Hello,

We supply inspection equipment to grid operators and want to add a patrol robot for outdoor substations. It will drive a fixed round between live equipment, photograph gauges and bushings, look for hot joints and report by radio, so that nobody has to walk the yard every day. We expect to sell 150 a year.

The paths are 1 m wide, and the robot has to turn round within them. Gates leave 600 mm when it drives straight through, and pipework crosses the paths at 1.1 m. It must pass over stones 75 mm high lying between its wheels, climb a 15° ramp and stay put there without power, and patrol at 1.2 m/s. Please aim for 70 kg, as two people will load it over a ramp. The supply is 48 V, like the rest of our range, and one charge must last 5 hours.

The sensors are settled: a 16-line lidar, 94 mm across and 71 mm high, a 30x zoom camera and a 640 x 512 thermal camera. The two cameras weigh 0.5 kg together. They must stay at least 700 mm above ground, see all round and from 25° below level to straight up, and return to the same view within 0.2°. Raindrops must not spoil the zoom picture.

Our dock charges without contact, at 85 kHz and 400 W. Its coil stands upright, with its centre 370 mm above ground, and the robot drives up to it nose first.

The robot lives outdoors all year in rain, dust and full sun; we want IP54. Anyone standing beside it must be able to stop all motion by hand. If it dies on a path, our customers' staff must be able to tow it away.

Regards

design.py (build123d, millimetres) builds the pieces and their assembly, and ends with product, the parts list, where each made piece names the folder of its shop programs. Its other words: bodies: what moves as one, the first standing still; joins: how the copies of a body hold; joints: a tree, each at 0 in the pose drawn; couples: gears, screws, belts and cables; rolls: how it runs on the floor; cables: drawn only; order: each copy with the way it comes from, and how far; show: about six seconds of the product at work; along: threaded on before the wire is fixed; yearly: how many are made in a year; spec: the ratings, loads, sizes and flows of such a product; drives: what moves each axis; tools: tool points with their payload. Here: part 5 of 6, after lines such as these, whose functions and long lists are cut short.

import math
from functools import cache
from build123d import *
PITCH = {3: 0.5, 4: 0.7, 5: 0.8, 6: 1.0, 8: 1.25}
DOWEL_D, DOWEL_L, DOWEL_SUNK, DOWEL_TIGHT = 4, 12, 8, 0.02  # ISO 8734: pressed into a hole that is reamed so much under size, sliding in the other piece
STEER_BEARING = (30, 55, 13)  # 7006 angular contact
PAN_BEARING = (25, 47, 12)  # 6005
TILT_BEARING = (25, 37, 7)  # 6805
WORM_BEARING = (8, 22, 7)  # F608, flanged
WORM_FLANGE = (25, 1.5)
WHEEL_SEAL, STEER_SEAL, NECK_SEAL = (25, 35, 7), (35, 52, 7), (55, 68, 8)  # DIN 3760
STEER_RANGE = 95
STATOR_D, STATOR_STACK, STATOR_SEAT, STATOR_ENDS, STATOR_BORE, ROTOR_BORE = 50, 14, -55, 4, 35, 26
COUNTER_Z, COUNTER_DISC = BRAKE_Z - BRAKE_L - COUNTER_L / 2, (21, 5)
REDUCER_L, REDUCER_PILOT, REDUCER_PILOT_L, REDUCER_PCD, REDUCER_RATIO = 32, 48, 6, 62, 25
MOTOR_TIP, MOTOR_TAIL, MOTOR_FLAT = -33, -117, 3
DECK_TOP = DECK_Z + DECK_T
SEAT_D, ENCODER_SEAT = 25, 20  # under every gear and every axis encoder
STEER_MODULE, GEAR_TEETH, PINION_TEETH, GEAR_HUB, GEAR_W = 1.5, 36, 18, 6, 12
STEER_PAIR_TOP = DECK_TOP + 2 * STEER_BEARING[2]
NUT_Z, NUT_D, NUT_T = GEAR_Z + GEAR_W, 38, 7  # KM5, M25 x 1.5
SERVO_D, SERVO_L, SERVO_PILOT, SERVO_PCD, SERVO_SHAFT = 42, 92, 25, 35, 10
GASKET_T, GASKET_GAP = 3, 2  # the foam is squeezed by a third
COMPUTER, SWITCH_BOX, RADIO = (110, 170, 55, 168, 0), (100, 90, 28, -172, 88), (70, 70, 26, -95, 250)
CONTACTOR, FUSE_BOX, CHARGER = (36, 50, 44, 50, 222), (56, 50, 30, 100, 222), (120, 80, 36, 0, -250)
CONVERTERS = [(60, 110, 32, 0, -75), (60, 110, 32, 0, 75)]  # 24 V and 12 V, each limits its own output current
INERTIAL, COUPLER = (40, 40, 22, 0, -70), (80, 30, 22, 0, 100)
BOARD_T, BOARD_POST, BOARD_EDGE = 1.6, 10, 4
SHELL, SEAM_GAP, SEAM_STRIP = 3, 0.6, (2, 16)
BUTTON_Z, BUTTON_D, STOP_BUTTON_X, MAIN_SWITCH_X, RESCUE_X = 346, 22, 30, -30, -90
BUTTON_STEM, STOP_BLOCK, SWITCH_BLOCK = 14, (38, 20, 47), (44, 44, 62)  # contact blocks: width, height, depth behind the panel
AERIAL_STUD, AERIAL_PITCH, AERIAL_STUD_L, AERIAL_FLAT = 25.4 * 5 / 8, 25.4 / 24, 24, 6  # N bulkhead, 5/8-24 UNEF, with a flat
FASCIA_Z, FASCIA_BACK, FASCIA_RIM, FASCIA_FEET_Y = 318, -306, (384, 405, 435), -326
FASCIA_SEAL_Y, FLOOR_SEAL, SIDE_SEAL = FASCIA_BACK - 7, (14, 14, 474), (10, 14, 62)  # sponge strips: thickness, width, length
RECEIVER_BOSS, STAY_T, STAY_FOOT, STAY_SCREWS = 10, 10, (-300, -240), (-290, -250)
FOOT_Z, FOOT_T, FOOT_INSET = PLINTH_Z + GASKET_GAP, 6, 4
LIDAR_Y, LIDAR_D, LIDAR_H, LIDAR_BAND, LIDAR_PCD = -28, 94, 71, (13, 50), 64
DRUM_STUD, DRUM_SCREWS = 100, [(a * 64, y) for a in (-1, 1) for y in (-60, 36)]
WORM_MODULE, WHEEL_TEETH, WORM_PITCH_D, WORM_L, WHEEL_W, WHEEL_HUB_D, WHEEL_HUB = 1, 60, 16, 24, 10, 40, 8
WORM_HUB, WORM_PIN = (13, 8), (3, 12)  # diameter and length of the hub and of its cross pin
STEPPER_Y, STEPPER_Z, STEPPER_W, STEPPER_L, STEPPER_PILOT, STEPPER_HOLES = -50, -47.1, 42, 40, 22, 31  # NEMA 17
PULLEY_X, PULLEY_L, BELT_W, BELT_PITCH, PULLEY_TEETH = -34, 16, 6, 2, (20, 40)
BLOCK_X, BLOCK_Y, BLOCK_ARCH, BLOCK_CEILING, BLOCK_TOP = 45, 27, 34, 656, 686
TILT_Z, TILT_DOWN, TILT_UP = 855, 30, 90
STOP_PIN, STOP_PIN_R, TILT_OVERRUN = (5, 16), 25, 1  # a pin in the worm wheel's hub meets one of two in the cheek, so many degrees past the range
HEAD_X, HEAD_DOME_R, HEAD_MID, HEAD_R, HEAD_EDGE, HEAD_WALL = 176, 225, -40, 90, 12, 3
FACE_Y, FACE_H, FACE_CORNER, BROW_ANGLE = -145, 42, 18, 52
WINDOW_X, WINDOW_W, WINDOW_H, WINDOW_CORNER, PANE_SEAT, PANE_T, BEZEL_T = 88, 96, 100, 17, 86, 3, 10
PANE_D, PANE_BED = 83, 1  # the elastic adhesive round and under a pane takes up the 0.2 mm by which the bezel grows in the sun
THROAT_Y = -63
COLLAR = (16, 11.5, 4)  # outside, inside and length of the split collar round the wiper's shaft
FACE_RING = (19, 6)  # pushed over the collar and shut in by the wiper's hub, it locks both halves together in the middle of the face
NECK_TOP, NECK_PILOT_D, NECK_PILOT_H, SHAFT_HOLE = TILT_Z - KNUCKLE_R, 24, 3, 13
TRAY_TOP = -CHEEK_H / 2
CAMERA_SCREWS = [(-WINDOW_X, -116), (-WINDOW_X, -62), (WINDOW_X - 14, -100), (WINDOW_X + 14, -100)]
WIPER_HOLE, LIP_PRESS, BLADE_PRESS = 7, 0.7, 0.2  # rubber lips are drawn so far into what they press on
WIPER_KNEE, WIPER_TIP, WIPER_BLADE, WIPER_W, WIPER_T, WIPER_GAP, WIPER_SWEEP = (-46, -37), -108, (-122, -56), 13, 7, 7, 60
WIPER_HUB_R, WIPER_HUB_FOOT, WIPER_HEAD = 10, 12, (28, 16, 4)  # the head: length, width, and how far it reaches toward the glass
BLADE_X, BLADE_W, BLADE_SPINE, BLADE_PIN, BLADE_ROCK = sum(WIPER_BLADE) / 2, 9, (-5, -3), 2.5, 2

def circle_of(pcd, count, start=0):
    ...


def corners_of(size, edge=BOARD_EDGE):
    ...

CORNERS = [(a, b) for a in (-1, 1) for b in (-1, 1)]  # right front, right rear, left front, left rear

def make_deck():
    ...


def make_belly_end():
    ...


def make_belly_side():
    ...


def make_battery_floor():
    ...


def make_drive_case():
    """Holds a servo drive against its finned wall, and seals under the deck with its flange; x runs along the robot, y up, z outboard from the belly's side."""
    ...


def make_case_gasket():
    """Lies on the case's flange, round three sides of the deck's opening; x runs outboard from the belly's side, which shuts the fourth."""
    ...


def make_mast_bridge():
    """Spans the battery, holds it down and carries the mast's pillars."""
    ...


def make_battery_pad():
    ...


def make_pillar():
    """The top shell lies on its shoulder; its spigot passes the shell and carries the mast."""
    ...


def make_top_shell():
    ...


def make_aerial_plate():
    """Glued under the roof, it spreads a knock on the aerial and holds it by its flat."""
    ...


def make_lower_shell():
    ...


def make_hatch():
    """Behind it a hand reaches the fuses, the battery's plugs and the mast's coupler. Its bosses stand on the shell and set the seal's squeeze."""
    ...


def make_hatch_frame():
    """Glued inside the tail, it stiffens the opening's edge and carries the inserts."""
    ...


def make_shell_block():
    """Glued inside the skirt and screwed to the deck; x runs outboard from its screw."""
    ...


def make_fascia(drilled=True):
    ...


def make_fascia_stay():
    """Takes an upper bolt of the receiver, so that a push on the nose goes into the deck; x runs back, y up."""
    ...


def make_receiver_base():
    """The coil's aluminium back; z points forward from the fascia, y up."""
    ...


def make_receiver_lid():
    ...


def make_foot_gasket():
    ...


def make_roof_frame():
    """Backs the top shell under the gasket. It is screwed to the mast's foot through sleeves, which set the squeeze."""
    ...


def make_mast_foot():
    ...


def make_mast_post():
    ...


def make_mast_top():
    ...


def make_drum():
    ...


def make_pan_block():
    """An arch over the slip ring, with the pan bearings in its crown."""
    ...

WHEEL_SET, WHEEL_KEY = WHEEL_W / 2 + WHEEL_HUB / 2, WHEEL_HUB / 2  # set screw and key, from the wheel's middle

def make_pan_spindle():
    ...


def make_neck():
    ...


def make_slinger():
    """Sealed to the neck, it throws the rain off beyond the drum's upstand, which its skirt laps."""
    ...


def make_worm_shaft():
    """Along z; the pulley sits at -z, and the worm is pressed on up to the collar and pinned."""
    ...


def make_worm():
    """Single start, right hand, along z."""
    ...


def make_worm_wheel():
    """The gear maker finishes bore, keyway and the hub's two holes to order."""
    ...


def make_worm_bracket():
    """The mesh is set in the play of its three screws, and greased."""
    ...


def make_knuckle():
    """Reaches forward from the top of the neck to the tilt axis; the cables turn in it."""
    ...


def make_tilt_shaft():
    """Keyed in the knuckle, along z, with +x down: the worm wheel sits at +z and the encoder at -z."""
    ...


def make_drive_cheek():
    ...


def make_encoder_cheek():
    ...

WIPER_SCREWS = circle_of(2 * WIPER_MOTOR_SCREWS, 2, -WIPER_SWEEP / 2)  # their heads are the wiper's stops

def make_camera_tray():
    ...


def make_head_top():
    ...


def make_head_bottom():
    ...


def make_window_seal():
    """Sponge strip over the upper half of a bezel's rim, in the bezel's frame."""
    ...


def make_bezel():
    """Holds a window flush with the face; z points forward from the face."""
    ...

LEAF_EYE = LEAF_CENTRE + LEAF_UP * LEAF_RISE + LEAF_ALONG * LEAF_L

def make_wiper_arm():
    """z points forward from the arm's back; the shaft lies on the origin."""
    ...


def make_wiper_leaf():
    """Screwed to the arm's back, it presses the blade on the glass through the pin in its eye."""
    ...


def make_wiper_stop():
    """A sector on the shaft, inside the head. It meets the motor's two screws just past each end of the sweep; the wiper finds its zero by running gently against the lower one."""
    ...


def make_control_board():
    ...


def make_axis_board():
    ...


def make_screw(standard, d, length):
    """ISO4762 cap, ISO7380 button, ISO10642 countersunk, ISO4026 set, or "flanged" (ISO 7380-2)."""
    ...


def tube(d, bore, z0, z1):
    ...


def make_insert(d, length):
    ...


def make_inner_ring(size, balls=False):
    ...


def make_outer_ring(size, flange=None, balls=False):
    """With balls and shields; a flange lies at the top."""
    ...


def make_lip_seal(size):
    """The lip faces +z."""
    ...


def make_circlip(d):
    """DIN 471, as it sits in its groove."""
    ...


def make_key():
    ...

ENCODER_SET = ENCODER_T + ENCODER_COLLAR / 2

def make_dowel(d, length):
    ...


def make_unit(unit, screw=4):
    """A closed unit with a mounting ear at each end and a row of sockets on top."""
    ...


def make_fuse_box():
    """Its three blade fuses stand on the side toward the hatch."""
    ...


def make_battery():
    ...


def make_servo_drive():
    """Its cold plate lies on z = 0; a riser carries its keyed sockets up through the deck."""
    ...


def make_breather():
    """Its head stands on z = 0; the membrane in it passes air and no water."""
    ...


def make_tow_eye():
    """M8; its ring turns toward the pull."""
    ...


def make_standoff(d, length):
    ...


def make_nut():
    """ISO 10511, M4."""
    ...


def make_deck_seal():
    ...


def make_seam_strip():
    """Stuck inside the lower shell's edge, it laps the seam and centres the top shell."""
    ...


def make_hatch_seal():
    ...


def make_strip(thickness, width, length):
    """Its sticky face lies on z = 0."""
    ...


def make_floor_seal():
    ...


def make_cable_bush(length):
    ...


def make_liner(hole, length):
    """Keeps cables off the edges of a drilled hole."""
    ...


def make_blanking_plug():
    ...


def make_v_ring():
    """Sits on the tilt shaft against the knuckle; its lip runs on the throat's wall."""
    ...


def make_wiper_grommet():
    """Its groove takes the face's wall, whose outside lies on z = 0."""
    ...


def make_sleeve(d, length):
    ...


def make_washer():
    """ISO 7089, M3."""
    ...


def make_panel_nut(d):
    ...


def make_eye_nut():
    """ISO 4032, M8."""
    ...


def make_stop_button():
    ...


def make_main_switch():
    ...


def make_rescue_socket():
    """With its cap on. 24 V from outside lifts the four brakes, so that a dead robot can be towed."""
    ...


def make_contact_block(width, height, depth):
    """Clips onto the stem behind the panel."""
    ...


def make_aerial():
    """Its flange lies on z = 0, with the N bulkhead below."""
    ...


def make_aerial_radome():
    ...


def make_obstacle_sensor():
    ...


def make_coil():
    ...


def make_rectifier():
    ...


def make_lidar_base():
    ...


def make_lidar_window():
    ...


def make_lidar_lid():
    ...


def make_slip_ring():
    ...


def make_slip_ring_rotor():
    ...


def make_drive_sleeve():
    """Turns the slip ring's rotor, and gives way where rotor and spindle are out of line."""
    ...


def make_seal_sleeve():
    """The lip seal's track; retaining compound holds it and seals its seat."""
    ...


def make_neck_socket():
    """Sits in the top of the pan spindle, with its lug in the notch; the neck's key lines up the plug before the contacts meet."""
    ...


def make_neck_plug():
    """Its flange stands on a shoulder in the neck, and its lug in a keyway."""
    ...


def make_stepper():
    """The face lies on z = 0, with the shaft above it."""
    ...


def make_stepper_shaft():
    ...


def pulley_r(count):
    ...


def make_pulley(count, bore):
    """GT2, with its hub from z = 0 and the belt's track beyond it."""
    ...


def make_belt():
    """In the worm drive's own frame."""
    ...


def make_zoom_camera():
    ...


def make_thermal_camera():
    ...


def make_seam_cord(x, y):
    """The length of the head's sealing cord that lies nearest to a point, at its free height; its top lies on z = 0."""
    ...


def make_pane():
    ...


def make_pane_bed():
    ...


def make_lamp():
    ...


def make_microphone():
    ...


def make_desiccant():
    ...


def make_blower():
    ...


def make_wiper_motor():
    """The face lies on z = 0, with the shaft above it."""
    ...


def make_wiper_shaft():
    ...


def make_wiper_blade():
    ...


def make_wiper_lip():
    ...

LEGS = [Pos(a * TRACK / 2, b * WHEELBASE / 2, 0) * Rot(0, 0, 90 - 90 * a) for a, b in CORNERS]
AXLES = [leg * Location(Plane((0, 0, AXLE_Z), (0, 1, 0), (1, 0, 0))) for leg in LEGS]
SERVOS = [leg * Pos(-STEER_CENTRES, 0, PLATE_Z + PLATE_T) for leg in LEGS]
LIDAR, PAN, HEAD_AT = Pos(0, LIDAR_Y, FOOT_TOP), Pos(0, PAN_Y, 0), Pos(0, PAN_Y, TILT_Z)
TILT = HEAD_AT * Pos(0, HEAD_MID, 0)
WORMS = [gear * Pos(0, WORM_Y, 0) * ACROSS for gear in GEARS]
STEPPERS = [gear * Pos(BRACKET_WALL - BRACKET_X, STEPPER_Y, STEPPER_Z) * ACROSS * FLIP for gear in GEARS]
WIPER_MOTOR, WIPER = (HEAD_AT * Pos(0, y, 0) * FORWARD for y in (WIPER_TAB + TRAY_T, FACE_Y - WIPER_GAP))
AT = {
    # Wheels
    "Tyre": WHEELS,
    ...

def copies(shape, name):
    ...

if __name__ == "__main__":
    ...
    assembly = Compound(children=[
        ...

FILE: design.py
        *copies(make_unit(CONVERTERS[1], 3), "Converter 12 V"),  # Converter 12 V
        *copies(make_screw("ISO4762", 3, 5), "Converter screw"),  # Converter screw
        *copies(make_battery_floor(), "Battery floor"),  # Battery floor
        *copies(make_screw("ISO10642", 4, 12), "Floor screw"),  # Floor screw
        *copies(make_belly_end(), "Belly end"),  # Belly end
        *copies(make_screw("ISO10642", 4, 16), "End screw"),  # End screw
        *copies(make_belly_side(), "Belly side"),  # Belly side
        *copies(make_drive_case(), "Drive case"),  # Drive case
        *copies(make_case_gasket(), "Case gasket"),  # Case gasket
        *copies(make_breather(), "Case breather"),  # Case breather
        *copies(make_screw("ISO4762", 4, 25), "Case screw"),  # Case screw
        *copies(make_servo_drive(), "Servo drive"),  # Servo drive
        *copies(make_screw("ISO4762", 3, 6), "Drive screw"),  # Drive screw
        *copies(make_deck(), "Deck"),  # Deck
        *copies(make_screw("ISO4762", 4, 16), "Deck screw"),  # Deck screw
        *copies(make_deck_seal(), "Deck seal"),  # Deck seal
        *copies(make_tow_eye(), "Tow eye"),  # Tow eye
        *copies(make_eye_nut(), "Tow eye nut"),  # Tow eye nut
        *copies(make_battery(), "Battery"),  # Battery
        *copies(make_battery_pad(), "Battery pad"),  # Battery pad
        *copies(make_mast_bridge(), "Mast bridge"),  # Mast bridge
        *copies(make_dowel(DOWEL_D, DOWEL_L), "Bridge dowel"),  # Bridge dowel
        *copies(make_screw("ISO4762", 5, 10), "Bridge screw"),  # Bridge screw
        *copies(make_pillar(), "Pillar"),  # Pillar
        *copies(make_screw("ISO7380", 6, 16), "Pillar screw"),  # Pillar screw
        *copies(make_unit(INERTIAL, 3), "Inertial unit"),  # Inertial unit
        *copies(make_screw("ISO4762", 3, 5), "Inertial unit screw"),  # Inertial unit screw
        *copies(make_unit(COUPLER, 3), "Mast coupler"),  # Mast coupler
        *copies(make_screw("ISO4762", 3, 5), "Coupler screw"),  # Coupler screw
        *copies(make_unit(COMPUTER), "Computer"),  # Computer
        *copies(make_unit(SWITCH_BOX), "Network switch"),  # Network switch
        *copies(make_unit(RADIO), "Radio"),  # Radio
        *copies(make_unit(CONTACTOR), "Contactor"),  # Contactor
        *copies(make_fuse_box(), "Fuse box"),  # Fuse box
        *copies(make_unit(CHARGER), "Charge controller"),  # Charge controller
        *copies(make_screw("ISO4762", 4, 8), "Unit screw"),  # Unit screw
        *copies(make_standoff(3, BOARD_POST), "Standoff"),  # Standoff
        *copies(make_control_board(), "Control board"),  # Control board
        *copies(make_axis_board(), "Axis board"),  # Axis board
        *copies(make_screw("ISO4762", 3, 6), "Board screw"),  # Board screw
        *copies(make_lower_shell(), "Lower shell"),  # Lower shell
        *copies(make_shell_block(), "Shell block"),  # Shell block
        *copies(make_insert(4, 8), "Block insert"),  # Block insert
        *copies(make_screw("ISO4762", 4, 16), "Block screw"),  # Block screw
        *copies(make_stop_button(), "Stop button"),  # Stop button
        *copies(make_contact_block(*STOP_BLOCK), "Stop contacts"),  # Stop contacts
        *copies(make_main_switch(), "Main switch"),  # Main switch
        *copies(make_contact_block(*SWITCH_BLOCK), "Main switch contacts"),  # Main switch contacts
        *copies(make_rescue_socket(), "Rescue socket"),  # Rescue socket
        *copies(make_panel_nut(BUTTON_D), "Button nut"),  # Button nut
        *copies(make_seam_strip(), "Seam strip"),  # Seam strip
        *copies(make_hatch_frame(), "Hatch frame"),  # Hatch frame
        *copies(make_insert(4, 8), "Hatch insert"),  # Hatch insert
        *copies(make_hatch(), "Hatch"),  # Hatch
        *copies(make_hatch_seal(), "Hatch seal"),  # Hatch seal
        *copies(make_screw("ISO7380", 4, 16), "Hatch screw"),  # Hatch screw
        *copies(make_strip(*SIDE_SEAL), "Side seal"),  # Side seal
        *copies(make_floor_seal(), "Floor seal"),  # Floor seal
        *copies(make_fascia(), "Fascia"),  # Fascia
        *copies(make_fascia_stay(), "Fascia stay"),  # Fascia stay
        *copies(make_screw("ISO4762", 5, 16), "Stay screw"),  # Stay screw
        *copies(make_sleeve(4, FASCIA_Z - DECK_TOP), "Fascia spacer"),  # Fascia spacer
        *copies(make_nut(), "Fascia nut"),  # Fascia nut
        *copies(make_screw("ISO4762", 4, 30), "Fascia screw"),  # Fascia screw
        *copies(make_obstacle_sensor(), "Obstacle sensor"),  # Obstacle sensor
        *copies(make_insert(5, 8), "Receiver insert"),  # Receiver insert
        *copies(make_sleeve(5, RECEIVER_BOSS), "Receiver sleeve"),  # Receiver sleeve
        *copies(make_receiver_base(), "Receiver base"),  # Receiver base
        *copies(make_screw("ISO4762", 5, 16), "Receiver bolt"),  # Receiver bolt
        *copies(make_screw("ISO4762", 5, 25), "Stay bolt"),  # Stay bolt
        *copies(make_rectifier(), "Rectifier"),  # Rectifier
        *copies(make_coil(), "Coil"),  # Coil
        *copies(make_receiver_lid(), "Receiver lid"),  # Receiver lid
        *copies(make_insert(3, 6), "Lid insert"),  # Lid insert
        *copies(make_screw("ISO4762", 3, 20), "Lid screw"),  # Lid screw
        *copies(make_top_shell(), "Top shell"),  # Top shell
        *copies(make_aerial_plate(), "Aerial plate"),  # Aerial plate
        *copies(make_aerial(), "Aerial foot"),  # Aerial foot
        *copies(make_aerial_radome(), "Aerial radome"),  # Aerial radome
        *copies(make_panel_nut(AERIAL_STUD), "Aerial nut"),  # Aerial nut
        *copies(make_mast_foot(), "Mast foot"),  # Mast foot
        *copies(make_foot_gasket(), "Foot gasket"),  # Foot gasket
        *copies(make_roof_frame(), "Roof frame"),  # Roof frame
        *copies(make_sleeve(4, SHELL + GASKET_GAP), "Roof sleeve"),  # Roof sleeve
        *copies(make_screw("ISO4762", 4, 16), "Roof screw"),  # Roof screw
        *copies(make_screw("ISO10642", 6, 16), "Foot screw"),  # Foot screw
        *copies(make_cable_bush(FOOT_T), "Foot bush"),  # Foot bush
        *copies(make_lidar_base(), "Lidar base"),  # Lidar base
        *copies(make_lidar_window(), "Lidar window"),  # Lidar window
        *copies(make_lidar_lid(), "Lidar lid"),  # Lidar lid
        *copies(make_screw("ISO10642", 4, 12), "Lidar screw"),  # Lidar screw
        *copies(make_mast_post(), "Mast post"),  # Mast post
        *copies(make_screw("ISO10642", 5, 16), "Post foot screw"),  # Post foot screw
        *copies(make_mast_top(), "Mast top"),  # Mast top
        *copies(make_screw("ISO4762", 5, 20), "Post top screw"),  # Post top screw
        *copies(make_drum(), "Drum"),  # Drum
        *copies(make_insert(4, 8), "Drum insert"),  # Drum insert
        *copies(make_standoff(4, DRUM_STUD), "Drum standoff"),  # Drum standoff
        *copies(make_screw("ISO4762", 4, 16), "Drum screw"),  # Drum screw
        *copies(make_lip_seal(NECK_SEAL), "Neck seal"),  # Neck seal
        *copies(make_slip_ring(), "Slip ring"),  # Slip ring

        *copies(make_slip_ring_rotor(), "Slip ring rotor"),  # Slip ring rotor
        *copies(make_screw("ISO4762", 3, 8), "Slip ring screw"),  # Slip ring screw
        *copies(make_drive_sleeve(), "Drive sleeve"),  # Drive sleeve
        *copies(make_pan_block(), "Pan block"),  # Pan block
        *copies(make_dowel(DOWEL_D, DOWEL_L), "Block dowel"),  # Block dowel
        *copies(make_screw("ISO4762", 4, 16), "Pan block screw"),  # Pan block screw
        *copies(make_inner_ring(PAN_BEARING), "Pan bearing inner ring"),  # Pan bearing inner ring
        *copies(make_outer_ring(PAN_BEARING), "Pan bearing outer ring"),  # Pan bearing outer ring
        *copies(make_screw("flanged", 5, 10), "Keeper screw"),  # Keeper screw
        *copies(make_pan_spindle(), "Pan spindle"),  # Pan spindle
        *copies(make_circlip(25), "Pan circlip"),  # Pan circlip
        *copies(make_neck(), "Neck"),  # Neck
        *copies(make_slinger(), "Slinger"),  # Slinger
        *copies(make_seal_sleeve(), "Neck sleeve"),  # Neck sleeve
        *copies(make_key(), "Neck key"),  # Neck key
        *copies(make_neck_socket(), "Neck socket"),  # Neck socket
        *copies(make_neck_plug(), "Neck plug"),  # Neck plug
        *copies(make_screw("ISO4762", 5, 12), "Neck screw"),  # Neck screw
        *copies(make_worm_wheel(), "Worm wheel"),  # Worm wheel
        *copies(make_key(), "Wheel key"),  # Wheel key
        *copies(make_screw("ISO4026", 5, 8), "Wheel set screw"),  # Wheel set screw
        *copies(make_worm_bracket(), "Worm bracket"),  # Worm bracket
        *copies(make_screw("ISO4762", 4, 16), "Pan bracket screw"),  # Pan bracket screw
        *copies(make_screw("ISO4762", 4, 10), "Tilt bracket screw"),  # Tilt bracket screw
        *copies(make_worm(), "Worm"),  # Worm
        *copies(make_worm_shaft(), "Worm shaft"),  # Worm shaft
        *copies(make_dowel(*WORM_PIN), "Worm pin"),  # Worm pin
        *copies(make_inner_ring(WORM_BEARING), "Worm bearing inner ring"),  # Worm bearing inner ring
        *copies(make_outer_ring(WORM_BEARING, WORM_FLANGE), "Worm bearing outer ring"),  # Worm bearing outer ring
        *copies(make_circlip(8), "Worm circlip"),  # Worm circlip
        *copies(make_stepper(), "Stepper"),  # Stepper
        *copies(make_stepper_shaft(), "Stepper shaft"),  # Stepper shaft
        *copies(make_screw("ISO4762", 3, 12), "Stepper screw"),  # Stepper screw
        *copies(make_pulley(PULLEY_TEETH[0], 5), "Motor pulley"),  # Motor pulley
        *copies(make_pulley(PULLEY_TEETH[1], 8), "Worm pulley"),  # Worm pulley
        *copies(make_screw("ISO4026", 3, 5), "Pulley set screw"),  # Pulley set screw
        *copies(make_belt(), "Belt"),  # Belt
        *copies(make_knuckle(), "Knuckle"),  # Knuckle
        *copies(make_screw("ISO4762", 5, 40), "Knuckle screw"),  # Knuckle screw
        *copies(make_blanking_plug(), "Knuckle plug"),  # Knuckle plug
        *copies(make_tilt_shaft(), "Tilt shaft"),  # Tilt shaft
        *copies(make_key(), "Tilt key"),  # Tilt key
        *copies(make_screw("ISO4762", 5, 12), "Tilt shaft screw"),  # Tilt shaft screw
        *copies(make_liner(SHAFT_HOLE, 7.5), "Shaft bush"),  # Shaft bush
        *copies(make_v_ring(), "Tilt seal"),  # Tilt seal
        *copies(make_inner_ring(TILT_BEARING), "Tilt bearing inner ring"),  # Tilt bearing inner ring
        *copies(make_outer_ring(TILT_BEARING), "Tilt bearing outer ring"),  # Tilt bearing outer ring
        *copies(make_drive_cheek(), "Drive cheek"),  # Drive cheek
        *copies(make_dowel(*STOP_PIN), "Tilt stop pin"),  # Tilt stop pin
        *copies(make_encoder_cheek(), "Encoder cheek"),  # Encoder cheek
        *copies(make_blower(), "Blower"),  # Blower
        *copies(make_screw("ISO4762", 3, 16), "Blower screw"),  # Blower screw
        *copies(make_camera_tray(), "Camera tray"),  # Camera tray
        *copies(make_screw("ISO4762", 4, 12), "Cheek screw"),  # Cheek screw
        *copies(make_zoom_camera(), "Zoom camera"),  # Zoom camera
        *copies(make_thermal_camera(), "Thermal camera"),  # Thermal camera
        *copies(make_screw("ISO4762", 3, 8), "Camera screw"),  # Camera screw
        *copies(make_desiccant(), "Desiccant"),  # Desiccant
        *copies(make_wiper_motor(), "Wiper motor"),  # Wiper motor
        *copies(make_wiper_shaft(), "Wiper shaft"),  # Wiper shaft
        *copies(make_washer(), "Wiper motor washer"),  # Wiper motor washer
        *copies(make_wiper_grommet(), "Wiper grommet"),  # Wiper grommet
        *copies(make_screw("ISO4762", 3, 8), "Wiper motor screw"),  # Wiper motor screw
        *copies(make_wiper_stop(), "Wiper stop"),  # Wiper stop
        *copies(make_screw("ISO4026", 3, 8), "Wiper stop screw"),  # Wiper stop screw
        *copies(make_head_bottom(), "Head bottom"),  # Head bottom
        *copies(make_insert(4, 8), "Tray insert"),  # Tray insert
        *copies(make_screw("ISO4762", 4, 10), "Tray screw"),  # Tray screw
        *copies(make_microphone(), "Microphone"),  # Microphone
        *copies(make_breather(), "Head breather"),  # Head breather
        *copies(make_bezel(), "Bezel"),  # Bezel
        *copies(make_pane_bed(), "Pane bed"),  # Pane bed
        *copies(make_pane(), "Glass window"),  # Glass window
        *copies(make_pane(), "Germanium window"),  # Germanium window
        *copies(make_window_seal(), "Window seal"),  # Window seal
        *copies(make_seam_cord(HEAD_X, HEAD_MID), "Side cord"),  # Side cord
        *copies(make_seam_cord(WIPER_HOLE, FACE_Y), "Face cord"),  # Face cord
        *copies(make_seam_cord(0, THROAT_Y), "Throat cord"),  # Throat cord
        *copies(make_head_top(), "Head top"),  # Head top
        *copies(make_lamp(), "Lamp"),  # Lamp
        *copies(make_insert(4, 8), "Head insert"),  # Head insert
        *copies(make_screw("ISO4762", 4, 12), "Head screw"),  # Head screw
        *copies(tube(FACE_RING[0], COLLAR[0], 0, FACE_RING[1]), "Face ring"),  # Face ring
        *copies(make_wiper_arm(), "Wiper arm"),  # Wiper arm
        *copies(make_screw("ISO4026", 3, 8), "Arm set screw"),  # Arm set screw
        *copies(make_wiper_leaf(), "Wiper leaf"),  # Wiper leaf
        *copies(make_wiper_blade(), "Wiper blade"),  # Wiper blade
        *copies(make_wiper_lip(), "Wiper lip"),  # Wiper lip
        *copies(make_dowel(BLADE_PIN, WIPER_HEAD[1]), "Blade pin"),  # Blade pin
        *copies(make_screw("ISO7380", 3, 4), "Blade screw"),  # Blade screw
    ])


# ======================================================================== The product
def made(folder, material, finish):
    return {"folder": folder, "material": material, "finish": finish}


def bought(name, material, finish, grams, **more):
    return {"bought": name, "material": material, "finish": finish, "grams": grams, **more}


def thread(is_male, d, start, end, pitch=None):
    return {"male": is_male, "d": d, "pitch": pitch or PITCH[d], "from": list(start), "to": list(end)}


def male(d, z0, z1):
    return [thread(True, d, (0, 0, z0), (0, 0, z1))]


def female(d, points, z0, z1):
    return [thread(False, d, (*p, z0), (*p, z1)) for p in points]


AL, SHEET, C45, CHROME_MOLY, NYLON = "aluminium 6061-T6", "aluminium 5052-H32", "steel C45", "alloy steel 42CrMo4", "PA12"
MOTOR = "frameless brushless motor kit, stator 50 x 14, 48 V 130 W, 0.42 N m"
BRAKE = "spring-applied holding brake 0.8 N m, 24 V 9 W, 48 x 28, floating disc, bore 8 with flat, with its keyed plug"
COUNTER = "modular absolute encoder 28 mm, 14 bit, four-wire serial, adhesive base, set screw hub, with its keyed plug"
REDUCER = "planetary reducer 72 mm, two stages, 25 to 1, 30 N m peak, painted, IP65"
SERVO = "brushless servo gear motor 42 mm, 48 V 80 W, 64 to 1, 40 rpm, 6.5 N m, keyed shaft, with encoder"
ABSOLUTE = "hollow absolute encoder 38 mm, bore 20, 17 bit, with its own bearings, a spring tether and a set collar"
STOP_NAME = "emergency stop button 22 mm, latching, two closed contacts, IP65"
SWITCH_NAME = "rotary main switch 22 mm, 48 V 40 A, IP65"
FLANGED = "flanged button screw M5x10, ISO 7380-2"
KEY_NAME = "parallel key 6 x 6 x 14, DIN 6885 A"
DOWEL_NAME = "hardened dowel pin 4 m6 x 12, ISO 8734"
BREATHER_NAME = "push-in membrane vent with a rubber body, for a 6 hole, IP67"
AERIAL_NAME = "short omnidirectional aerial 5 GHz, 100 mm, with N bulkhead"
LIDAR_NAME = "16-line lidar, Ethernet, 12 V 9 W, IP67"
SLIP_RING = "capsule slip ring 22 mm, 3 ways 5 A and 10 for CAN and Ethernet"
NECK_CONNECTOR = "keyed blind-mate connector insert, 3 ways 5 A and 10 for CAN and Ethernet, "
LEG_CONNECTOR = "keyed blind-mate hybrid connector, 3 ways 12 A and 6 ways 2 A, IP67, "
STATOR_CONNECTOR = "keyed crimp connector, 3 ways 12 A, plug and socket"
CORD_NAME = "self-adhesive sponge cord 1.5 x 2, cut to length"
STEPPER = "two-phase stepper motor, NEMA 17, 40 long, 1.5 A, 0.42 N m"
BLADE_NAME = "camera wiper blade 66 mm, with a saddle for a 2.5 pin"
WIPER_NAME = "gear motor 25 mm, 24 V, 30 rpm, 0.4 N m, with encoder"

pieces = {
    # Wheels
    "Tyre": bought("airless tyre 250 x 82, block tread", "rubber NR", "black rubber", 2100),
    "Rim": made("rim", "PA6-GF30", "#1c1d1f plastic"),
    "Rim sleeve": bought("spacer sleeve 8 x 5.3 x 4", "stainless steel 304", "steel", 0.9),
    "Rim bolt": bought(FLANGED, "stainless steel 304", "steel", 2.7, threads=male(5, 0, -10)),
    "Cap": made("cap", "ASA", "white plastic"),
    "Tab": made("tab", "ASA", "#3a3c40 plastic"),
    "Rim insert": {"bought": "INSERT M3x6"},
    "Cap screw": {"bought": "ISO4762 M3x8"},
    "Wheel shaft": made("wheel_shaft", CHROME_MOLY, "zinc steel"),
    # Wheel drives
    "Leg": made("leg", AL, "#1e1f22 anodised"),
    "Wheel stator": bought(MOTOR, "laminated silicon steel, potted copper", "copper", 114),
    "Stator socket": bought(STATOR_CONNECTOR, "PA6", "white plastic", 1.2),
    "Stator plug": bought(STATOR_CONNECTOR, "PA6", "white plastic", 0.6),
    "Wheel rotor": bought(MOTOR, "steel ring with neodymium magnets", "nickel", 49),
    "Motor shaft": made("motor_shaft", C45, "steel"),
    "Motor bearing inner ring": {"bought": "BEARING 688"},
    "Motor bearing outer ring": {"bought": "BEARING 688"},
    "Wave washer": bought("wave washer for a 16 mm bearing, 15.8 x 13 x 0.2, 1 high", "spring steel", "blackened steel", 0.1, flexible=True),
    "Brake plate": made("brake_plate", C45, "#1e1f22 paint"),
    "Lead bush": bought("cable bush for a 4.5 hole, 7 long", "PA6", "black plastic", 0.1),
    "Brake": bought(BRAKE, "mild steel S235", "zinc steel", 222),
    "Brake disc": bought(BRAKE, "steel hub, aluminium disc with linings", "black linings", 13),
    "Brake plug": bought(BRAKE, "PA6", "white plastic", 0.3),
    "Brake screw": {"bought": "ISO4762 M3x35"},
    "Motor encoder": bought(COUNTER, "PC", "black plastic", 8),
    "Encoder plug": bought(COUNTER, "PA6", "white plastic", 0.4),
    "Motor encoder disc": bought(COUNTER, "aluminium 6061-T6", "aluminium", 3, threads=[thread(False, 3, (COUNTER_DISC[0] / 2, 0, COUNTER_Z), (MOTOR_FLAT, 0, COUNTER_Z))]),
    "Disc set screw": {"bought": "ISO4026 M3x6"},
    "Brake cover": made("brake_cover", AL, "#1e1f22 anodised"),
    "Cover screw": {"bought": "ISO4762 M3x12"},
    "Reducer case": bought(REDUCER, "alloy steel", "black paint", 520),
    "Reducer sun": bought(REDUCER, "alloy steel", "bright steel", 10),
    "Reducer carrier": bought(REDUCER, "alloy steel", "bright steel", 270),
    "Wheel housing": made("wheel_housing", AL, "#1e1f22 anodised"),
    "Reducer screw": {"bought": "ISO4762 M4x50"},
    "Wheel bearing inner ring": {"bought": "BEARING 6004"},
    "Wheel bearing outer ring": {"bought": "BEARING 6004"},
    "Wheel seal": bought("rotary shaft seal 25 x 35 x 7, type AS, nbr", "rubber NBR", "black rubber", 5),
    "Wheel circlip": bought("shaft circlip DIN 471 20 x 1.2, groove 19 x 1.3", "spring steel", "blackened steel", 1.3, flexible=True),
    # Steering
    "Steering spindle": made("steering_spindle", CHROME_MOLY, "nickel"),
    "Spindle grommet": bought("slit sealing grommet for a 14 bore and a 6.5 cable", "rubber EPDM", "black rubber", 1.3),
    "Spindle bush": bought("cable bush for a 14 hole, 8 long", "PA6", "black plastic", 0.4),
    "Leg grommet": bought("slit sealing grommet for an 18 bore and a 6.5 cable", "rubber EPDM", "black rubber", 2.2),
    "Leg socket": bought(LEG_CONNECTOR + "angled socket", "PBT-GF30", "black plastic", 12),
    "Spindle plug": bought(LEG_CONNECTOR + "flanged plug", "PBT-GF30", "black plastic", 6),
    "Leg dowel": bought(DOWEL_NAME, "hardened steel", "bright steel", 1.2),
    "Spindle bolt": {"bought": "ISO4762 M5x30"},
    "Steering stop": made("steering_stop", C45, "zinc steel"),
    "Stop screw": {"bought": "ISO7380 M4x10"},
    "Steering housing": made("steering_housing", AL, "aluminium"),
    "Housing bolt": {"bought": "ISO4762 M6x20"},
    "Steering bearing inner ring": bought("angular contact ball bearing 7006, 30 x 55 x 13", "bearing steel", "bright steel", 38),
    "Steering bearing outer ring": bought("angular contact ball bearing 7006, 30 x 55 x 13", "bearing steel", "bright steel", 78),
    "Steering seal": bought("rotary shaft seal 35 x 52 x 7, type AS, nbr", "rubber NBR", "black rubber", 12),
    "Steering circlip": bought("internal circlip 55 x 2, DIN 472", "spring steel", "blackened steel", 8, flexible=True),
    "Key": bought(KEY_NAME, "steel C45", "steel", 3.6),
    "Steering gear": made("steering_gear", C45, "blackened steel"),
    "Slotted nut": bought("self-locking slotted shaft nut M25 x 1.5, KM5 size", "steel C45", "steel", 28, threads=[thread(False, SEAT_D, (0, 0, NUT_T), (0, 0, 0), 1.5)]),
    "Plate dowel": bought(DOWEL_NAME, "hardened steel", "bright steel", 1.2),
    "Motor plate": made("motor_plate", AL, "aluminium"),
    "Motor plate screw": {"bought": "ISO4762 M4x12"},
    "Steering motor": bought(SERVO, "steel and aluminium", "black paint", 720, threads=female(4, circle_of(SERVO_PCD, 4, 45), 0, 8)),
    "Steering motor shaft": bought(SERVO, "alloy steel", "bright steel", 30),
    "Steering motor screw": {"bought": "ISO4762 M4x12"},
    "Steering pinion": made("steering_pinion", C45, "blackened steel"),
    "Pinion set screw": {"bought": "ISO4026 M4x6"},
    "Axis encoder": bought(ABSOLUTE, "aluminium 6061-T6", "#1e1f22 anodised", 18),
    "Axis encoder hub": bought(ABSOLUTE, "stainless steel 304", "steel", 24, threads=[thread(False, 3, (0, -ENCODER_SEAT / 2 - 4, ENCODER_SET), (0, -ENCODER_SEAT / 2, ENCODER_SET))]),
    "Encoder screw": {"bought": "ISO4762 M3x6"},
    "Encoder set screw": {"bought": "ISO4026 M3x4"},
    # Belly box and deck
    "Keel floor": made("keel_floor", SHEET, "#6f7378 paint"),
    "Keel side": made("keel_side", AL, "#6f7378 paint"),
    "Keel screw": {"bought": "ISO7380 M4x12"},
    "Converter 24 V": bought("DC-DC converter 48 V to 24 V, 240 W, potted", "aluminium", "aluminium", 420),
    "Converter 12 V": bought("DC-DC converter 48 V to 12 V, 120 W, potted", "aluminium", "aluminium", 380),
    "Converter screw": {"bought": "ISO4762 M3x5"},
    "Battery floor": made("battery_floor", SHEET, "#6f7378 paint"),
    "Floor screw": {"bought": "ISO10642 M4x12"},
    "Belly end": made("belly_end", AL, "#6f7378 paint"),
    "End screw": {"bought": "ISO10642 M4x16"},
    "Belly side": made("belly_side", AL, "#6f7378 paint"),
    "Drive case": made("drive_case", AL, "#1e1f22 anodised"),
    "Case gasket": made("case_gasket", "foam", "black foam"),
    "Case breather": bought(BREATHER_NAME, "rubber EPDM", "black rubber", 0.4),
    "Case screw": {"bought": "ISO4762 M4x25"},
    "Servo drive": bought("four-axis brushless servo drive 48 V, 15 A peak an axis, CAN, safe torque off", "aluminium and circuit board", "green", 260),
    "Drive screw": {"bought": "ISO4762 M3x6"},
    "Deck": made("deck", AL, "aluminium"),
    "Deck screw": {"bought": "ISO4762 M4x16"},
    "Deck seal": bought("self-adhesive sponge strip 6.4 x 6, cut to length", "EPDM foam", "black foam", 14),
    "Tow eye": bought("rotating eye bolt M8, 300 kg in any direction of pull, zinc-plated", "forged alloy steel", "zinc steel", 55, threads=male(8, 0, -17)),
    "Tow eye nut": bought("hexagon nut M8, ISO 4032", "steel", "zinc steel", 5, threads=female(8, [(0, 0)], 0, 6.8)),
    # Supply and control
    "Battery": bought("lithium iron phosphate battery 48 V 20 Ah, with two handles and a management board that reports charge and temperature by CAN", "cells in a steel case", "dark blue paint", 11000),
    "Battery pad": made("battery_pad", "foam", "black foam"),
    "Mast bridge": made("mast_bridge", SHEET, "aluminium"),
    "Bridge dowel": bought(DOWEL_NAME, "hardened steel", "bright steel", 1.2),
    "Bridge screw": {"bought": "ISO4762 M5x10"},
    "Pillar": made("pillar", AL, "aluminium"),
    "Pillar screw": {"bought": "ISO7380 M6x16"},
    "Inertial unit": bought("inertial measuring unit 24 V 1 W, CAN", "aluminium", "orange paint", 60),
    "Inertial unit screw": {"bought": "ISO4762 M3x5"},
    "Mast coupler": bought("connector block with three RJ45 couplers and one of 10 ways", "PBT-GF30", "black plastic", 55),
    "Coupler screw": {"bought": "ISO4762 M3x5"},
    "Computer": bought("fanless computer 12 V 35 W", "aluminium", "#1e1f22 anodised", 1300),
    "Network switch": bought("Ethernet hub, 5 ports, two with power out, 12 V 3 W", "steel", "dark grey paint", 240),
    "Radio": bought("wireless bridge 5 GHz, 12 V 6 W", "aluminium", "aluminium", 180),
    "Contactor": bought("DC contactor 48 V 50 A, coil 24 V", "PBT-GF30", "black plastic", 150),
    "Fuse box": bought("fuse box with minus bar, 58 V, fuses 40 A, 10 A and 10 A", "PBT-GF30", "black plastic", 110),
    "Charge controller": bought("wireless charging controller 54.6 V 400 W, output fused, CAN", "aluminium", "aluminium", 620),
    "Unit screw": {"bought": "ISO4762 M4x8"},
    "Standoff": bought("hexagon standoff M3 x 10, male and female", "brass", "nickel", 2, threads=male(3, 0, -6) + female(3, [(0, 0)], BOARD_POST, BOARD_POST - 6)),
    "Control board": made("control_board", "FR4", "green"),
    "Axis board": made("axis_board", "FR4", "blue"),
    "Board screw": {"bought": "ISO4762 M3x6"},
    # Shells
    "Lower shell": made("lower_shell", "ASA", "#55585d paint"),
    "Shell block": made("shell_block", NYLON, "grey plastic"),
    "Block insert": {"bought": "INSERT M4x8"},
    "Block screw": {"bought": "ISO4762 M4x16"},
    "Stop button": bought(STOP_NAME, "PA6", "red plastic", 28, threads=[thread(True, BUTTON_D, (0, 0, 0), (0, 0, -13), 1.5)]),
    "Stop contacts": bought(STOP_NAME, "PA6", "grey plastic", 28),
    "Main switch": bought(SWITCH_NAME, "PA6", "black plastic", 25, threads=[thread(True, BUTTON_D, (0, 0, 0), (0, 0, -13), 1.5)]),
    "Main switch contacts": bought(SWITCH_NAME, "PA6", "grey plastic", 120),
    "Rescue socket": bought("panel connector 22 mm, 2 poles 5 A, with cap, IP67", "PA6", "black plastic", 18, threads=[thread(True, BUTTON_D, (0, 0, 0), (0, 0, -13), 1.5)]),
    "Button nut": bought("thin panel nut M22 x 1.5", "brass", "nickel", 8, threads=[thread(False, BUTTON_D, (0, 0, 0), (0, 0, -4), 1.5)]),
    "Seam strip": bought("self-adhesive rubber strip 16 x 2, cut to length", "rubber EPDM", "black rubber", 58),
    "Hatch frame": made("hatch_frame", NYLON, "grey plastic"),
    "Hatch insert": {"bought": "INSERT M4x8"},
    "Hatch": made("hatch", NYLON, "#55585d paint"),
    "Hatch seal": bought("self-adhesive sponge strip 7 x 3, cut to length", "EPDM foam", "black foam", 1.4),
    "Hatch screw": {"bought": "ISO7380 M4x16"},
    "Side seal": bought("self-adhesive sponge strip 14 x 10, 62 long", "EPDM foam", "black foam", 1.2),
    "Floor seal": bought("self-adhesive sponge strip 14 x 14, 488 long, ends notched", "EPDM foam", "black foam", 13),
    "Fascia": made("fascia", "ASA", "#3b3e43 plastic"),
    "Fascia stay": made("fascia_stay", AL, "aluminium"),
    "Stay screw": {"bought": "ISO4762 M5x16"},
    "Fascia spacer": bought("spacer sleeve 8 x 4.3 x 10", "aluminium 6061-T6", "aluminium", 2),
    "Fascia nut": {"bought": "ISO10511 M4"},
    "Fascia screw": {"bought": "ISO4762 M4x30"},
    "Obstacle sensor": bought("time-of-flight obstacle sensor 24 V 0.5 W, sealed", "PC", "black plastic", 12),
    "Receiver insert": {"bought": "INSERT M5x8"},
    "Receiver sleeve": bought("spacer sleeve 8 x 5.3 x 10", "stainless steel 304", "steel", 2.2),
    "Receiver base": made("receiver_base", AL, "#8b8e93 paint"),
    "Receiver bolt": {"bought": "ISO4762 M5x16"},
    "Stay bolt": {"bought": "ISO4762 M5x25"},
    "Rectifier": bought("resonant capacitor and rectifier module 400 W, potted", "potted circuit board", "black plastic", 170),
    "Coil": bought("litz wire receiving coil on ferrite, 85 kHz 400 W", "copper and ferrite", "copper", 330),
    "Receiver lid": made("receiver_lid", "ASA", "#121212 plastic"),
    "Lid insert": {"bought": "INSERT M3x6"},
    "Lid screw": {"bought": "ISO4762 M3x20"},
    "Top shell": made("top_shell", "ASA", "white plastic"),
    "Aerial plate": made("aerial_plate", NYLON, "grey plastic"),
    "Aerial foot": bought(AERIAL_NAME, "brass", "chrome", 55, threads=[thread(True, AERIAL_STUD, (0, 0, 0), (0, 0, -AERIAL_STUD_L), AERIAL_PITCH)]),
    "Aerial radome": bought(AERIAL_NAME, "glass fibre tube", "#2c2e31 plastic", 17),
    "Aerial nut": bought("thin panel nut 5/8-24 UNEF", "brass", "nickel", 6, threads=[thread(False, AERIAL_STUD, (0, 0, 0), (0, 0, -4), AERIAL_PITCH)]),
    # Mast
    "Mast foot": made("mast_foot", AL, "white paint"),
    "Foot gasket": made("foot_gasket", "foam", "white foam"),
    "Roof frame": made("roof_frame", SHEET, "aluminium"),
    "Roof sleeve": bought("spacer sleeve 8 x 4.3 x 5", "aluminium 6061-T6", "aluminium", 0.5),
    "Roof screw": {"bought": "ISO4762 M4x16"},
    "Foot screw": {"bought": "ISO10642 M6x16"},
    "Foot bush": bought("cable bush for a 12 hole, 6 long", "PA6", "black plastic", 0.4),
    "Lidar base": bought(LIDAR_NAME, "aluminium", "chrome", 290, threads=female(4, circle_of(LIDAR_PCD, 3, 90), 0, 9)),
    "Lidar window": bought(LIDAR_NAME, "PC round the scanner", "#8a0f16 plastic", 380),
    "Lidar lid": bought(LIDAR_NAME, "aluminium", "chrome", 130),
    "Lidar screw": {"bought": "ISO10642 M4x12"},
    "Mast post": made("mast_post", AL, "#3b3e43 paint"),
    "Post foot screw": {"bought": "ISO10642 M5x16"},
    "Mast top": made("mast_top", AL, "#3b3e43 paint"),
    "Post top screw": {"bought": "ISO4762 M5x20"},
    "Drum": made("drum", "ASA", "white plastic"),
    "Drum insert": {"bought": "INSERT M4x8"},
    "Drum standoff": bought("hexagon standoff M4 x 100, male and female", "aluminium 6061-T6", "aluminium", 11, threads=male(4, 0, -6) + female(4, [(0, 0)], DRUM_STUD, DRUM_STUD - 9)),
    "Drum screw": {"bought": "ISO4762 M4x16"},
    "Neck seal": bought("rotary shaft seal 55 x 68 x 8, type AS, nbr", "rubber NBR", "black rubber", 14),
    # Pan axis
    "Slip ring": bought(SLIP_RING, "PC", "black plastic", 22),
    "Slip ring rotor": bought(SLIP_RING, "PC with gold rings", "gold", 8),
    "Slip ring screw": {"bought": "ISO4762 M3x8"},
    "Drive sleeve": bought("soft silicone tube 15.8 x 9.2, 30 Shore A, 8 long", "silicone", "grey rubber", 1.1),
    "Pan block": made("pan_block", AL, "aluminium"),
    "Block dowel": bought(DOWEL_NAME, "hardened steel", "bright steel", 1.2),
    "Pan block screw": {"bought": "ISO4762 M4x16"},
    "Pan bearing inner ring": {"bought": "BEARING 6005"},
    "Pan bearing outer ring": {"bought": "BEARING 6005"},
    "Keeper screw": bought(FLANGED, "stainless steel 304", "steel", 2.7, threads=male(5, 0, -10)),
    "Pan spindle": made("pan_spindle", C45, "steel"),
    "Pan circlip": bought("shaft circlip DIN 471 25 x 1.2, groove 23.9 x 1.3", "spring steel", "blackened steel", 1.8, flexible=True),
    "Neck": made("neck", AL, "polished aluminium"),
    "Slinger": made("slinger", AL, "aluminium"),
    "Neck sleeve": bought("stainless wear ring 50 x 55 x 20, hardened to 52 HRC, plunge ground", "stainless steel 420", "bright steel", 62),
    "Neck key": bought(KEY_NAME, "steel C45", "steel", 3.6),
    "Neck socket": bought(NECK_CONNECTOR + "socket", "PBT-GF30", "black plastic", 6),
    "Neck plug": bought(NECK_CONNECTOR + "plug", "PBT-GF30", "black plastic", 9),
    "Neck screw": {"bought": "ISO4762 M5x12"},
    # Worm drives of pan and tilt
    "Worm wheel": bought("throated worm wheel, module 1, 60 teeth, right hand, bronze CuSn12Ni, bore 25 with keyway", "phosphor bronze", "bronze", 260,
                         threads=[thread(False, 5, (0, WHEEL_HUB_D / 2, WHEEL_SET), (0, SEAT_D / 2, WHEEL_SET))]),
    "Wheel key": bought(KEY_NAME, "steel C45", "steel", 3.6),
    "Wheel set screw": {"bought": "ISO4026 M5x8"},
    "Worm bracket": made("worm_bracket", AL, "aluminium"),
    "Pan bracket screw": {"bought": "ISO4762 M4x16"},
    "Tilt bracket screw": {"bought": "ISO4762 M4x10"},
    "Worm": bought("hardened and ground worm, module 1, one start, right hand, pitch diameter 16, bore 8, 58 HRC", "case-hardening steel 16MnCr5", "bright steel", 33),
    "Worm shaft": made("worm_shaft", CHROME_MOLY, "steel"),
    "Worm pin": bought("hardened dowel pin 3 m6 x 12, ISO 8734", "hardened steel", "bright steel", 0.7),
    "Worm bearing inner ring": bought("flanged ball bearing F608, 8 x 22 x 7", "bearing steel", "bright steel", 3.5),
    "Worm bearing outer ring": bought("flanged ball bearing F608, 8 x 22 x 7", "bearing steel", "bright steel", 9.5),
    "Worm circlip": bought("shaft circlip DIN 471 8 x 0.8, groove 7.6 x 0.9", "spring steel", "blackened steel", 0.2, flexible=True),
    "Stepper": bought(STEPPER, "steel and aluminium", "black paint", 276, threads=female(3, corners_of((STEPPER_HOLES, STEPPER_HOLES), 0), 0, -4.5)),
    "Stepper shaft": bought(STEPPER, "steel", "bright steel", 8),
    "Stepper screw": {"bought": "ISO4762 M3x12"},
    "Motor pulley": bought("toothed pulley, pitch 2, 20 teeth, bore 5, one set screw", "aluminium 6061-T6", "aluminium", 6, threads=[thread(False, 3, (pulley_r(20) + 2, 0, 3.5), (2.5, 0, 3.5))]),
    "Worm pulley": bought("toothed pulley, pitch 2, 40 teeth, bore 8, one set screw", "aluminium 6061-T6", "aluminium", 22, threads=[thread(False, 3, (pulley_r(40) + 2, 0, 3.5), (4, 0, 3.5))]),
    "Pulley set screw": {"bought": "ISO4026 M3x5"},
    "Belt": bought("toothed belt 158-2GT-6", "rubber CR", "black rubber", 1.5),
    # Head
    "Knuckle": made("knuckle", AL, "#1e1f22 anodised"),
    "Knuckle screw": {"bought": "ISO4762 M5x40"},
    "Knuckle plug": bought("blanking plug for a 14 bore", "rubber EPDM", "black rubber", 2),
    "Tilt shaft": made("tilt_shaft", C45, "steel"),
    "Tilt key": bought(KEY_NAME, "steel C45", "steel", 3.6),
    "Tilt shaft screw": {"bought": "ISO4762 M5x12"},
    "Shaft bush": bought("cable bush for a 13 hole, 7.5 long", "PA6", "black plastic", 0.3),
    "Tilt seal": bought("V-ring VA 28", "rubber NBR", "black rubber", 2.4),
    "Tilt bearing inner ring": {"bought": "BEARING 6805"},
    "Tilt bearing outer ring": {"bought": "BEARING 6805"},
    "Drive cheek": made("drive_cheek", AL, "aluminium"),
    "Tilt stop pin": bought("hardened dowel pin 5 m6 x 16, ISO 8734", "hardened steel", "bright steel", 2.4),
    "Encoder cheek": made("encoder_cheek", AL, "aluminium"),
    "Blower": bought("blower fan 30 x 10, 24 V 1 W", "PBT-GF30", "black plastic", 8),
    "Blower screw": {"bought": "ISO4762 M3x16"},
    "Camera tray": made("camera_tray", SHEET, "aluminium"),
    "Cheek screw": {"bought": "ISO4762 M4x12"},
    "Zoom camera": bought("30x zoom block camera, Ethernet, 12 V 5 W", "steel and glass", "black paint", 320, threads=female(3, CAMERA_SCREWS[:2], TRAY_TOP, TRAY_TOP + 6)),
    "Thermal camera": bought("thermal camera core 640 x 512 with 25 mm lens, Ethernet, 12 V 3 W", "aluminium and germanium", "black paint", 190, threads=female(3, CAMERA_SCREWS[2:], TRAY_TOP, TRAY_TOP + 6)),
    "Camera screw": {"bought": "ISO4762 M3x8"},
    "Desiccant": bought("self-adhesive silica gel pack, 10 g", "silica gel in fleece", "white plastic", 10),
    "Wiper motor": bought(WIPER_NAME, "steel", "zinc steel", 95, threads=female(3, WIPER_SCREWS, 0, -4)),
    "Wiper shaft": bought(WIPER_NAME, "stainless steel 304", "steel", 4),
    "Wiper motor washer": {"bought": "ISO7089 M3"},
    "Wiper grommet": bought("sealing grommet for a 7 hole, a 3 wall and a 4 shaft", "rubber EPDM", "black rubber", 0.4),
    "Wiper motor screw": {"bought": "ISO4762 M3x8"},
    "Wiper stop": made("wiper_stop", AL, "aluminium"),
    "Wiper stop screw": {"bought": "ISO4026 M3x8"},
    "Head bottom": made("head_bottom", "ASA", "white plastic"),
    "Tray insert": {"bought": "INSERT M4x8"},
    "Tray screw": {"bought": "ISO4762 M4x10"},
    "Microphone": bought("sealed microphone capsule 9.7 mm", "aluminium", "black felt", 1),
    "Head breather": bought(BREATHER_NAME, "rubber EPDM", "white rubber", 0.4),
    "Bezel": made("bezel", NYLON, "#151617 paint"),
    "Pane bed": bought("elastic polyurethane glazing adhesive, UV proof, on primer", "polyurethane rubber", "black rubber", 3.4),
    "Glass window": bought(f"coated optical window {PANE_D} x {PANE_T}", "glass", "#25282c glass", 41),
    "Germanium window": bought(f"germanium window {PANE_D} x {PANE_T}, hard carbon coated", "germanium", "#25282c glass", 86),
    "Window seal": bought("self-adhesive sponge strip 7 x 2, cut to length", "EPDM foam", "black foam", 0.4),
    "Side cord": bought(CORD_NAME, "EPDM foam", "grey foam", 0.4),
    "Face cord": bought(CORD_NAME, "EPDM foam", "grey foam", 0.05),
    "Throat cord": bought(CORD_NAME, "EPDM foam", "grey foam", 0.1),
    "Head top": made("head_top", "ASA", "white plastic"),
    "Lamp": bought("sealed LED spot lamp 24 V 3 W, 44 mm", "aluminium and PC", "#2b2d31 plastic", 55),
    "Head insert": {"bought": "INSERT M4x8"},
    "Head screw": {"bought": "ISO4762 M4x12"},
    "Face ring": bought("black spacer ring 16 x 19 x 6", "stainless steel 304", "blackened steel", 3.9),
    "Wiper arm": made("wiper_arm", AL, "#1e1f22 anodised"),
    "Arm set screw": {"bought": "ISO4026 M3x8"},
    "Wiper leaf": made("wiper_leaf", "stainless spring steel 301", "steel") | {"flexible": True},
    "Wiper blade": bought(BLADE_NAME, "stainless steel 304", "black paint", 10),
    "Wiper lip": bought(BLADE_NAME, "rubber EPDM", "black rubber", 0.8),
    "Blade pin": bought("dowel pin 2.5 m6 x 16, ISO 2338", "stainless steel 304", "steel", 0.6),
    "Blade screw": {"bought": "ISO7380 M3x4"},
}


def all_of(*names):
    return [f"{name}-{k + 1}" for name in names for k in range(len(AT[name]))]


def share(k, parts, *names):
    """The k-th of so many equal shares of each piece's copies."""
    return [f"{name}-{i + 1}" for name in names for n in [len(AT[name]) // parts] for i in range(k * n, (k + 1) * n)]


def one(name, k=0):
    return f"{name}-{k + 1}"


def xyz(place, *point):
    return [round(v, 3) for v in (place * Pos(*(point or (0, 0, 0)))).position]


def way(place, *direction):
    return [round(b - a, 5) + 0.0 for a, b in zip(place.position, (place * Pos(*(direction or (0, 0, 1)))).position)]


def put(copies, direction=None, travel=40):
    """One step. Screws and inserts come along their own axis."""
    copies = [copies] if isinstance(copies, str) else copies
    if direction is None:
        name, _, k = copies[0].rpartition("-")
        direction = way(AT[name][int(k) - 1])
    return {"put": copies, "from": list(direction), "travel": travel}


def first(*copies):
    return {"put": list(copies)}


def group(name, steps, direction, travel):
    return [{"group": name, "steps": steps}, put("@" + name, direction, travel)]


def rings(name, k):
    return [one(name + " inner ring", k), one(name + " outer ring", k)]


def hinge(name, on_body, place, limits=None, direction=(0, 0, 1)):
    return {"name": name, "type": "hinge", "on": on_body, "moves": name, "at": xyz(place), "axis": way(place, *direction), **({"range": limits} if limits else {})}


UP, DOWN, LEFT, RIGHT, FRONT, BACK = (0, 0, 1), (0, 0, -1), (1, 0, 0), (-1, 0, 0), (0, -1, 0), (0, 1, 0)
CORNER_NAMES = ["right front", "right rear", "left front", "left rear"]
bodies, joints, couples, drives, joins = {"chassis": all_of("Deck")}, [], [], [], []

# "glue" is retaining compound on a round metal seat, structural adhesive on plastics, elastic glazing adhesive at the panes, and their own adhesive on strips, pad, gaskets, desiccant and motor encoder
# Screws in metal take threadlocker. Belly panels, drive cases, leg, stop and hub faces, receiver lid, fascia rim, aerial, lidar, posts, foot and roof screws, drum and the ends of the head's cords are bedded in a sealant that doesn't set

for k, corner in enumerate(CORNER_NAMES):
    steer, wheel, rotor, pinion = (f"{corner} {part}" for part in ("steering", "wheel", "rotor", "pinion"))
    mine = lambda *names: share(k, 4, *names)
    bodies[steer] = mine("Leg", "Wheel stator", "Motor bearing outer ring", "Wave washer", "Brake plate", "Lead bush", "Brake", "Brake screw", "Motor encoder", "Brake cover", "Cover screw", "Reducer case", "Wheel housing", "Reducer screw",
                         "Wheel bearing outer ring", "Wheel seal", "Steering spindle", "Spindle grommet", "Spindle bush", "Leg grommet", "Spindle bolt", "Steering stop", "Stop screw", "Steering bearing inner ring", "Key", "Steering gear", "Slotted nut")
    bodies[steer] += mine("Leg socket", "Spindle plug", "Leg dowel", "Stator socket", "Stator plug", "Brake plug", "Encoder plug") + share(k, 6, "Axis encoder hub", "Encoder set screw")
    bodies[wheel] = mine("Wheel shaft", "Tyre", "Rim", "Rim sleeve", "Rim bolt", "Rim insert", "Cap", "Tab", "Cap screw", "Reducer carrier", "Wheel bearing inner ring", "Wheel circlip")
    bodies[rotor] = mine("Motor shaft", "Wheel rotor", "Motor bearing inner ring", "Brake disc", "Motor encoder disc", "Disc set screw", "Reducer sun")
    bodies[pinion] = mine("Steering motor shaft", "Steering pinion", "Pinion set screw")
    rolling = (0, 0, CORNERS[k][0])
    joints += [hinge(steer, "chassis", LEGS[k] * Pos(0, 0, STEER_PAIR_TOP - STEER_BEARING[2]), [-STEER_RANGE, STEER_RANGE]), hinge(pinion, "chassis", SERVOS[k]),
               hinge(wheel, steer, AXLES[k], direction=rolling), hinge(rotor, steer, AXLES[k] * Pos(0, 0, STATOR_SEAT), direction=rolling)]
    couples += [{"follows": pinion, "drive": steer, "ratio": -GEAR_TEETH / PINION_TEETH, "between": mine("Steering pinion", "Steering gear")},
                {"follows": rotor, "drive": wheel, "ratio": REDUCER_RATIO, "between": mine("Reducer sun", "Reducer carrier"), "unit": True}]
    # Wheel: 0.42 N m (1.2 peak) x 25 x 0.9, at 2900 rpm. Steering: 6.5 N m (13 peak) x 2 x 0.95, at 40 rpm.
    drives += [{"joint": wheel, "by": mine("Wheel stator", "Wheel rotor"), "rated": 9.4, "peak": 27, "speed": 690, "brake": True},
               {"joint": steer, "by": mine("Steering motor", "Steering motor shaft"), "rated": 12, "peak": 24, "speed": 120}]
    joins += [[*mine(a, b), how] for a, b, how in [
        ("Tyre", "Rim", "press"), ("Wheel stator", "Leg", "glue"), ("Wheel rotor", "Motor shaft", "glue"), ("Motor encoder", "Brake", "glue"),
        ("Leg socket", "Leg", "glue"), ("Stator socket", "Leg", "glue"), ("Spindle plug", "Steering spindle", "glue"), ("Leg dowel", "Leg", "press"),
        ("Reducer sun", "Motor shaft", "glue"), ("Reducer carrier", "Wheel shaft", "glue"), ("Wheel seal", "Wheel housing", "press"), ("Steering seal", "Steering housing", "press"),
        ("Spindle grommet", "Steering spindle", "press"), ("Spindle bush", "Steering spindle", "press"), ("Leg grommet", "Leg", "press"), ("Lead bush", "Brake plate", "press")]]
    joins += [[tab, one("Cap", k), "glue"] for tab in mine("Tab")] + [[insert, one("Rim", k), "press"] for insert in mine("Rim insert")]
    joins += [[ring, one(seat, k), "press"] for name, seat in [("Motor bearing inner ring", "Motor shaft"), ("Wheel bearing inner ring", "Wheel shaft"), ("Wheel bearing outer ring", "Wheel housing"),
                                                              ("Steering bearing outer ring", "Steering housing"), ("Plate dowel", "Steering housing")] for ring in mine(name)]

bodies["pan"] = all_of("Pan spindle", "Pan bearing inner ring", "Pan circlip", "Slip ring rotor", "Drive sleeve", "Neck", "Slinger", "Neck sleeve", "Neck key", "Neck socket", "Neck plug", "Neck screw", "Worm wheel", "Wheel key", "Wheel set screw",
                       "Knuckle", "Knuckle screw", "Knuckle plug", "Tilt shaft", "Tilt key", "Tilt shaft screw", "Shaft bush", "Tilt seal", "Tilt bearing inner ring")
bodies["pan"] += share(2, 3, "Axis encoder hub", "Encoder set screw") + [one("Tilt stop pin")]
bodies["tilt"] = (all_of("Drive cheek", "Encoder cheek", "Tilt bearing outer ring", "Tilt bracket screw", "Blower", "Blower screw", "Camera tray", "Cheek screw", "Zoom camera", "Thermal camera", "Camera screw", "Wiper motor",
                         "Wiper motor washer", "Wiper motor screw", "Wiper grommet", "Head bottom", "Tray insert", "Tray screw", "Microphone", "Bezel", "Glass window", "Germanium window", "Head top", "Lamp", "Head insert", "Head screw")
                  + all_of("Head breather", "Desiccant", "Pane bed", "Window seal", "Side cord", "Face cord", "Throat cord", "Face ring") + all_of("Tilt stop pin")[1:]
                  + share(1, 2, "Worm bracket", "Worm bearing outer ring", "Stepper", "Stepper screw", "Belt", "Axis board") + share(2, 3, "Standoff", "Board screw") + share(5, 6, "Axis encoder", "Encoder screw"))
bodies["wiper"] = all_of("Wiper shaft", "Wiper stop", "Wiper stop screw", "Wiper arm", "Arm set screw", "Wiper leaf", "Blade screw")
bodies["blade"] = all_of("Wiper blade", "Wiper lip", "Blade pin")

joints += [hinge("pan", "chassis", PAN * Pos(0, 0, BLOCK_TOP - PAN_BEARING[2])), hinge("tilt", "pan", TILT, [-TILT_DOWN, TILT_UP], RIGHT), hinge("wiper", "tilt", WIPER_MOTOR, [0, WIPER_SWEEP], DOWN)]
joints += [hinge("blade", "wiper", WIPER * Pos(BLADE_X, WIPER_KNEE[1], LEAF_EYE.Y), [-BLADE_ROCK, BLADE_ROCK], BACK) | {"holds_by": all_of("Wiper leaf", "Blade pin")}]  # it rocks, so that it lies flat on the glass
drives += [{"joint": "wiper", "by": all_of("Wiper motor", "Wiper shaft"), "rated": 0.4, "peak": 0.8, "speed": 180}]
for k, (axis, carrier) in enumerate([("pan", "chassis"), ("tilt", "tilt")]):
    worm, motor = axis + " worm", axis + " stepper"
    bodies[worm] = share(k, 2, "Worm", "Worm shaft", "Worm pin", "Worm bearing inner ring", "Worm circlip", "Worm pulley") + [one("Pulley set screw", 2 + k)]
    bodies[motor] = share(k, 2, "Stepper shaft", "Motor pulley") + [one("Pulley set screw", k)]
    joints += [hinge(worm, carrier, WORMS[k]), hinge(motor, carrier, STEPPERS[k], direction=DOWN)]
    couples += [{"follows": worm, "drive": axis, "ratio": (2 * k - 1) * WHEEL_TEETH, "between": share(k, 2, "Worm", "Worm wheel")},
                {"follows": motor, "drive": worm, "between": share(k, 2, "Motor pulley", "Worm pulley"), "belt": one("Belt", k)}]
    # 0.2 N m at 800 rpm (0.3 when slow) x 2 x 60 x 0.35; the worm locks itself, so there is no brake.
    drives += [{"joint": axis, "by": share(k, 2, "Stepper", "Stepper shaft"), "rated": 8, "peak": 12, "speed": 40}]
    joins += [[ring, one("Worm bracket", k), "press"] for ring in share(k, 2, "Worm bearing outer ring")] + [[copy, one("Worm shaft", k), "press"] for copy in share(k, 2, "Worm bearing inner ring", "Worm", "Worm pin")]
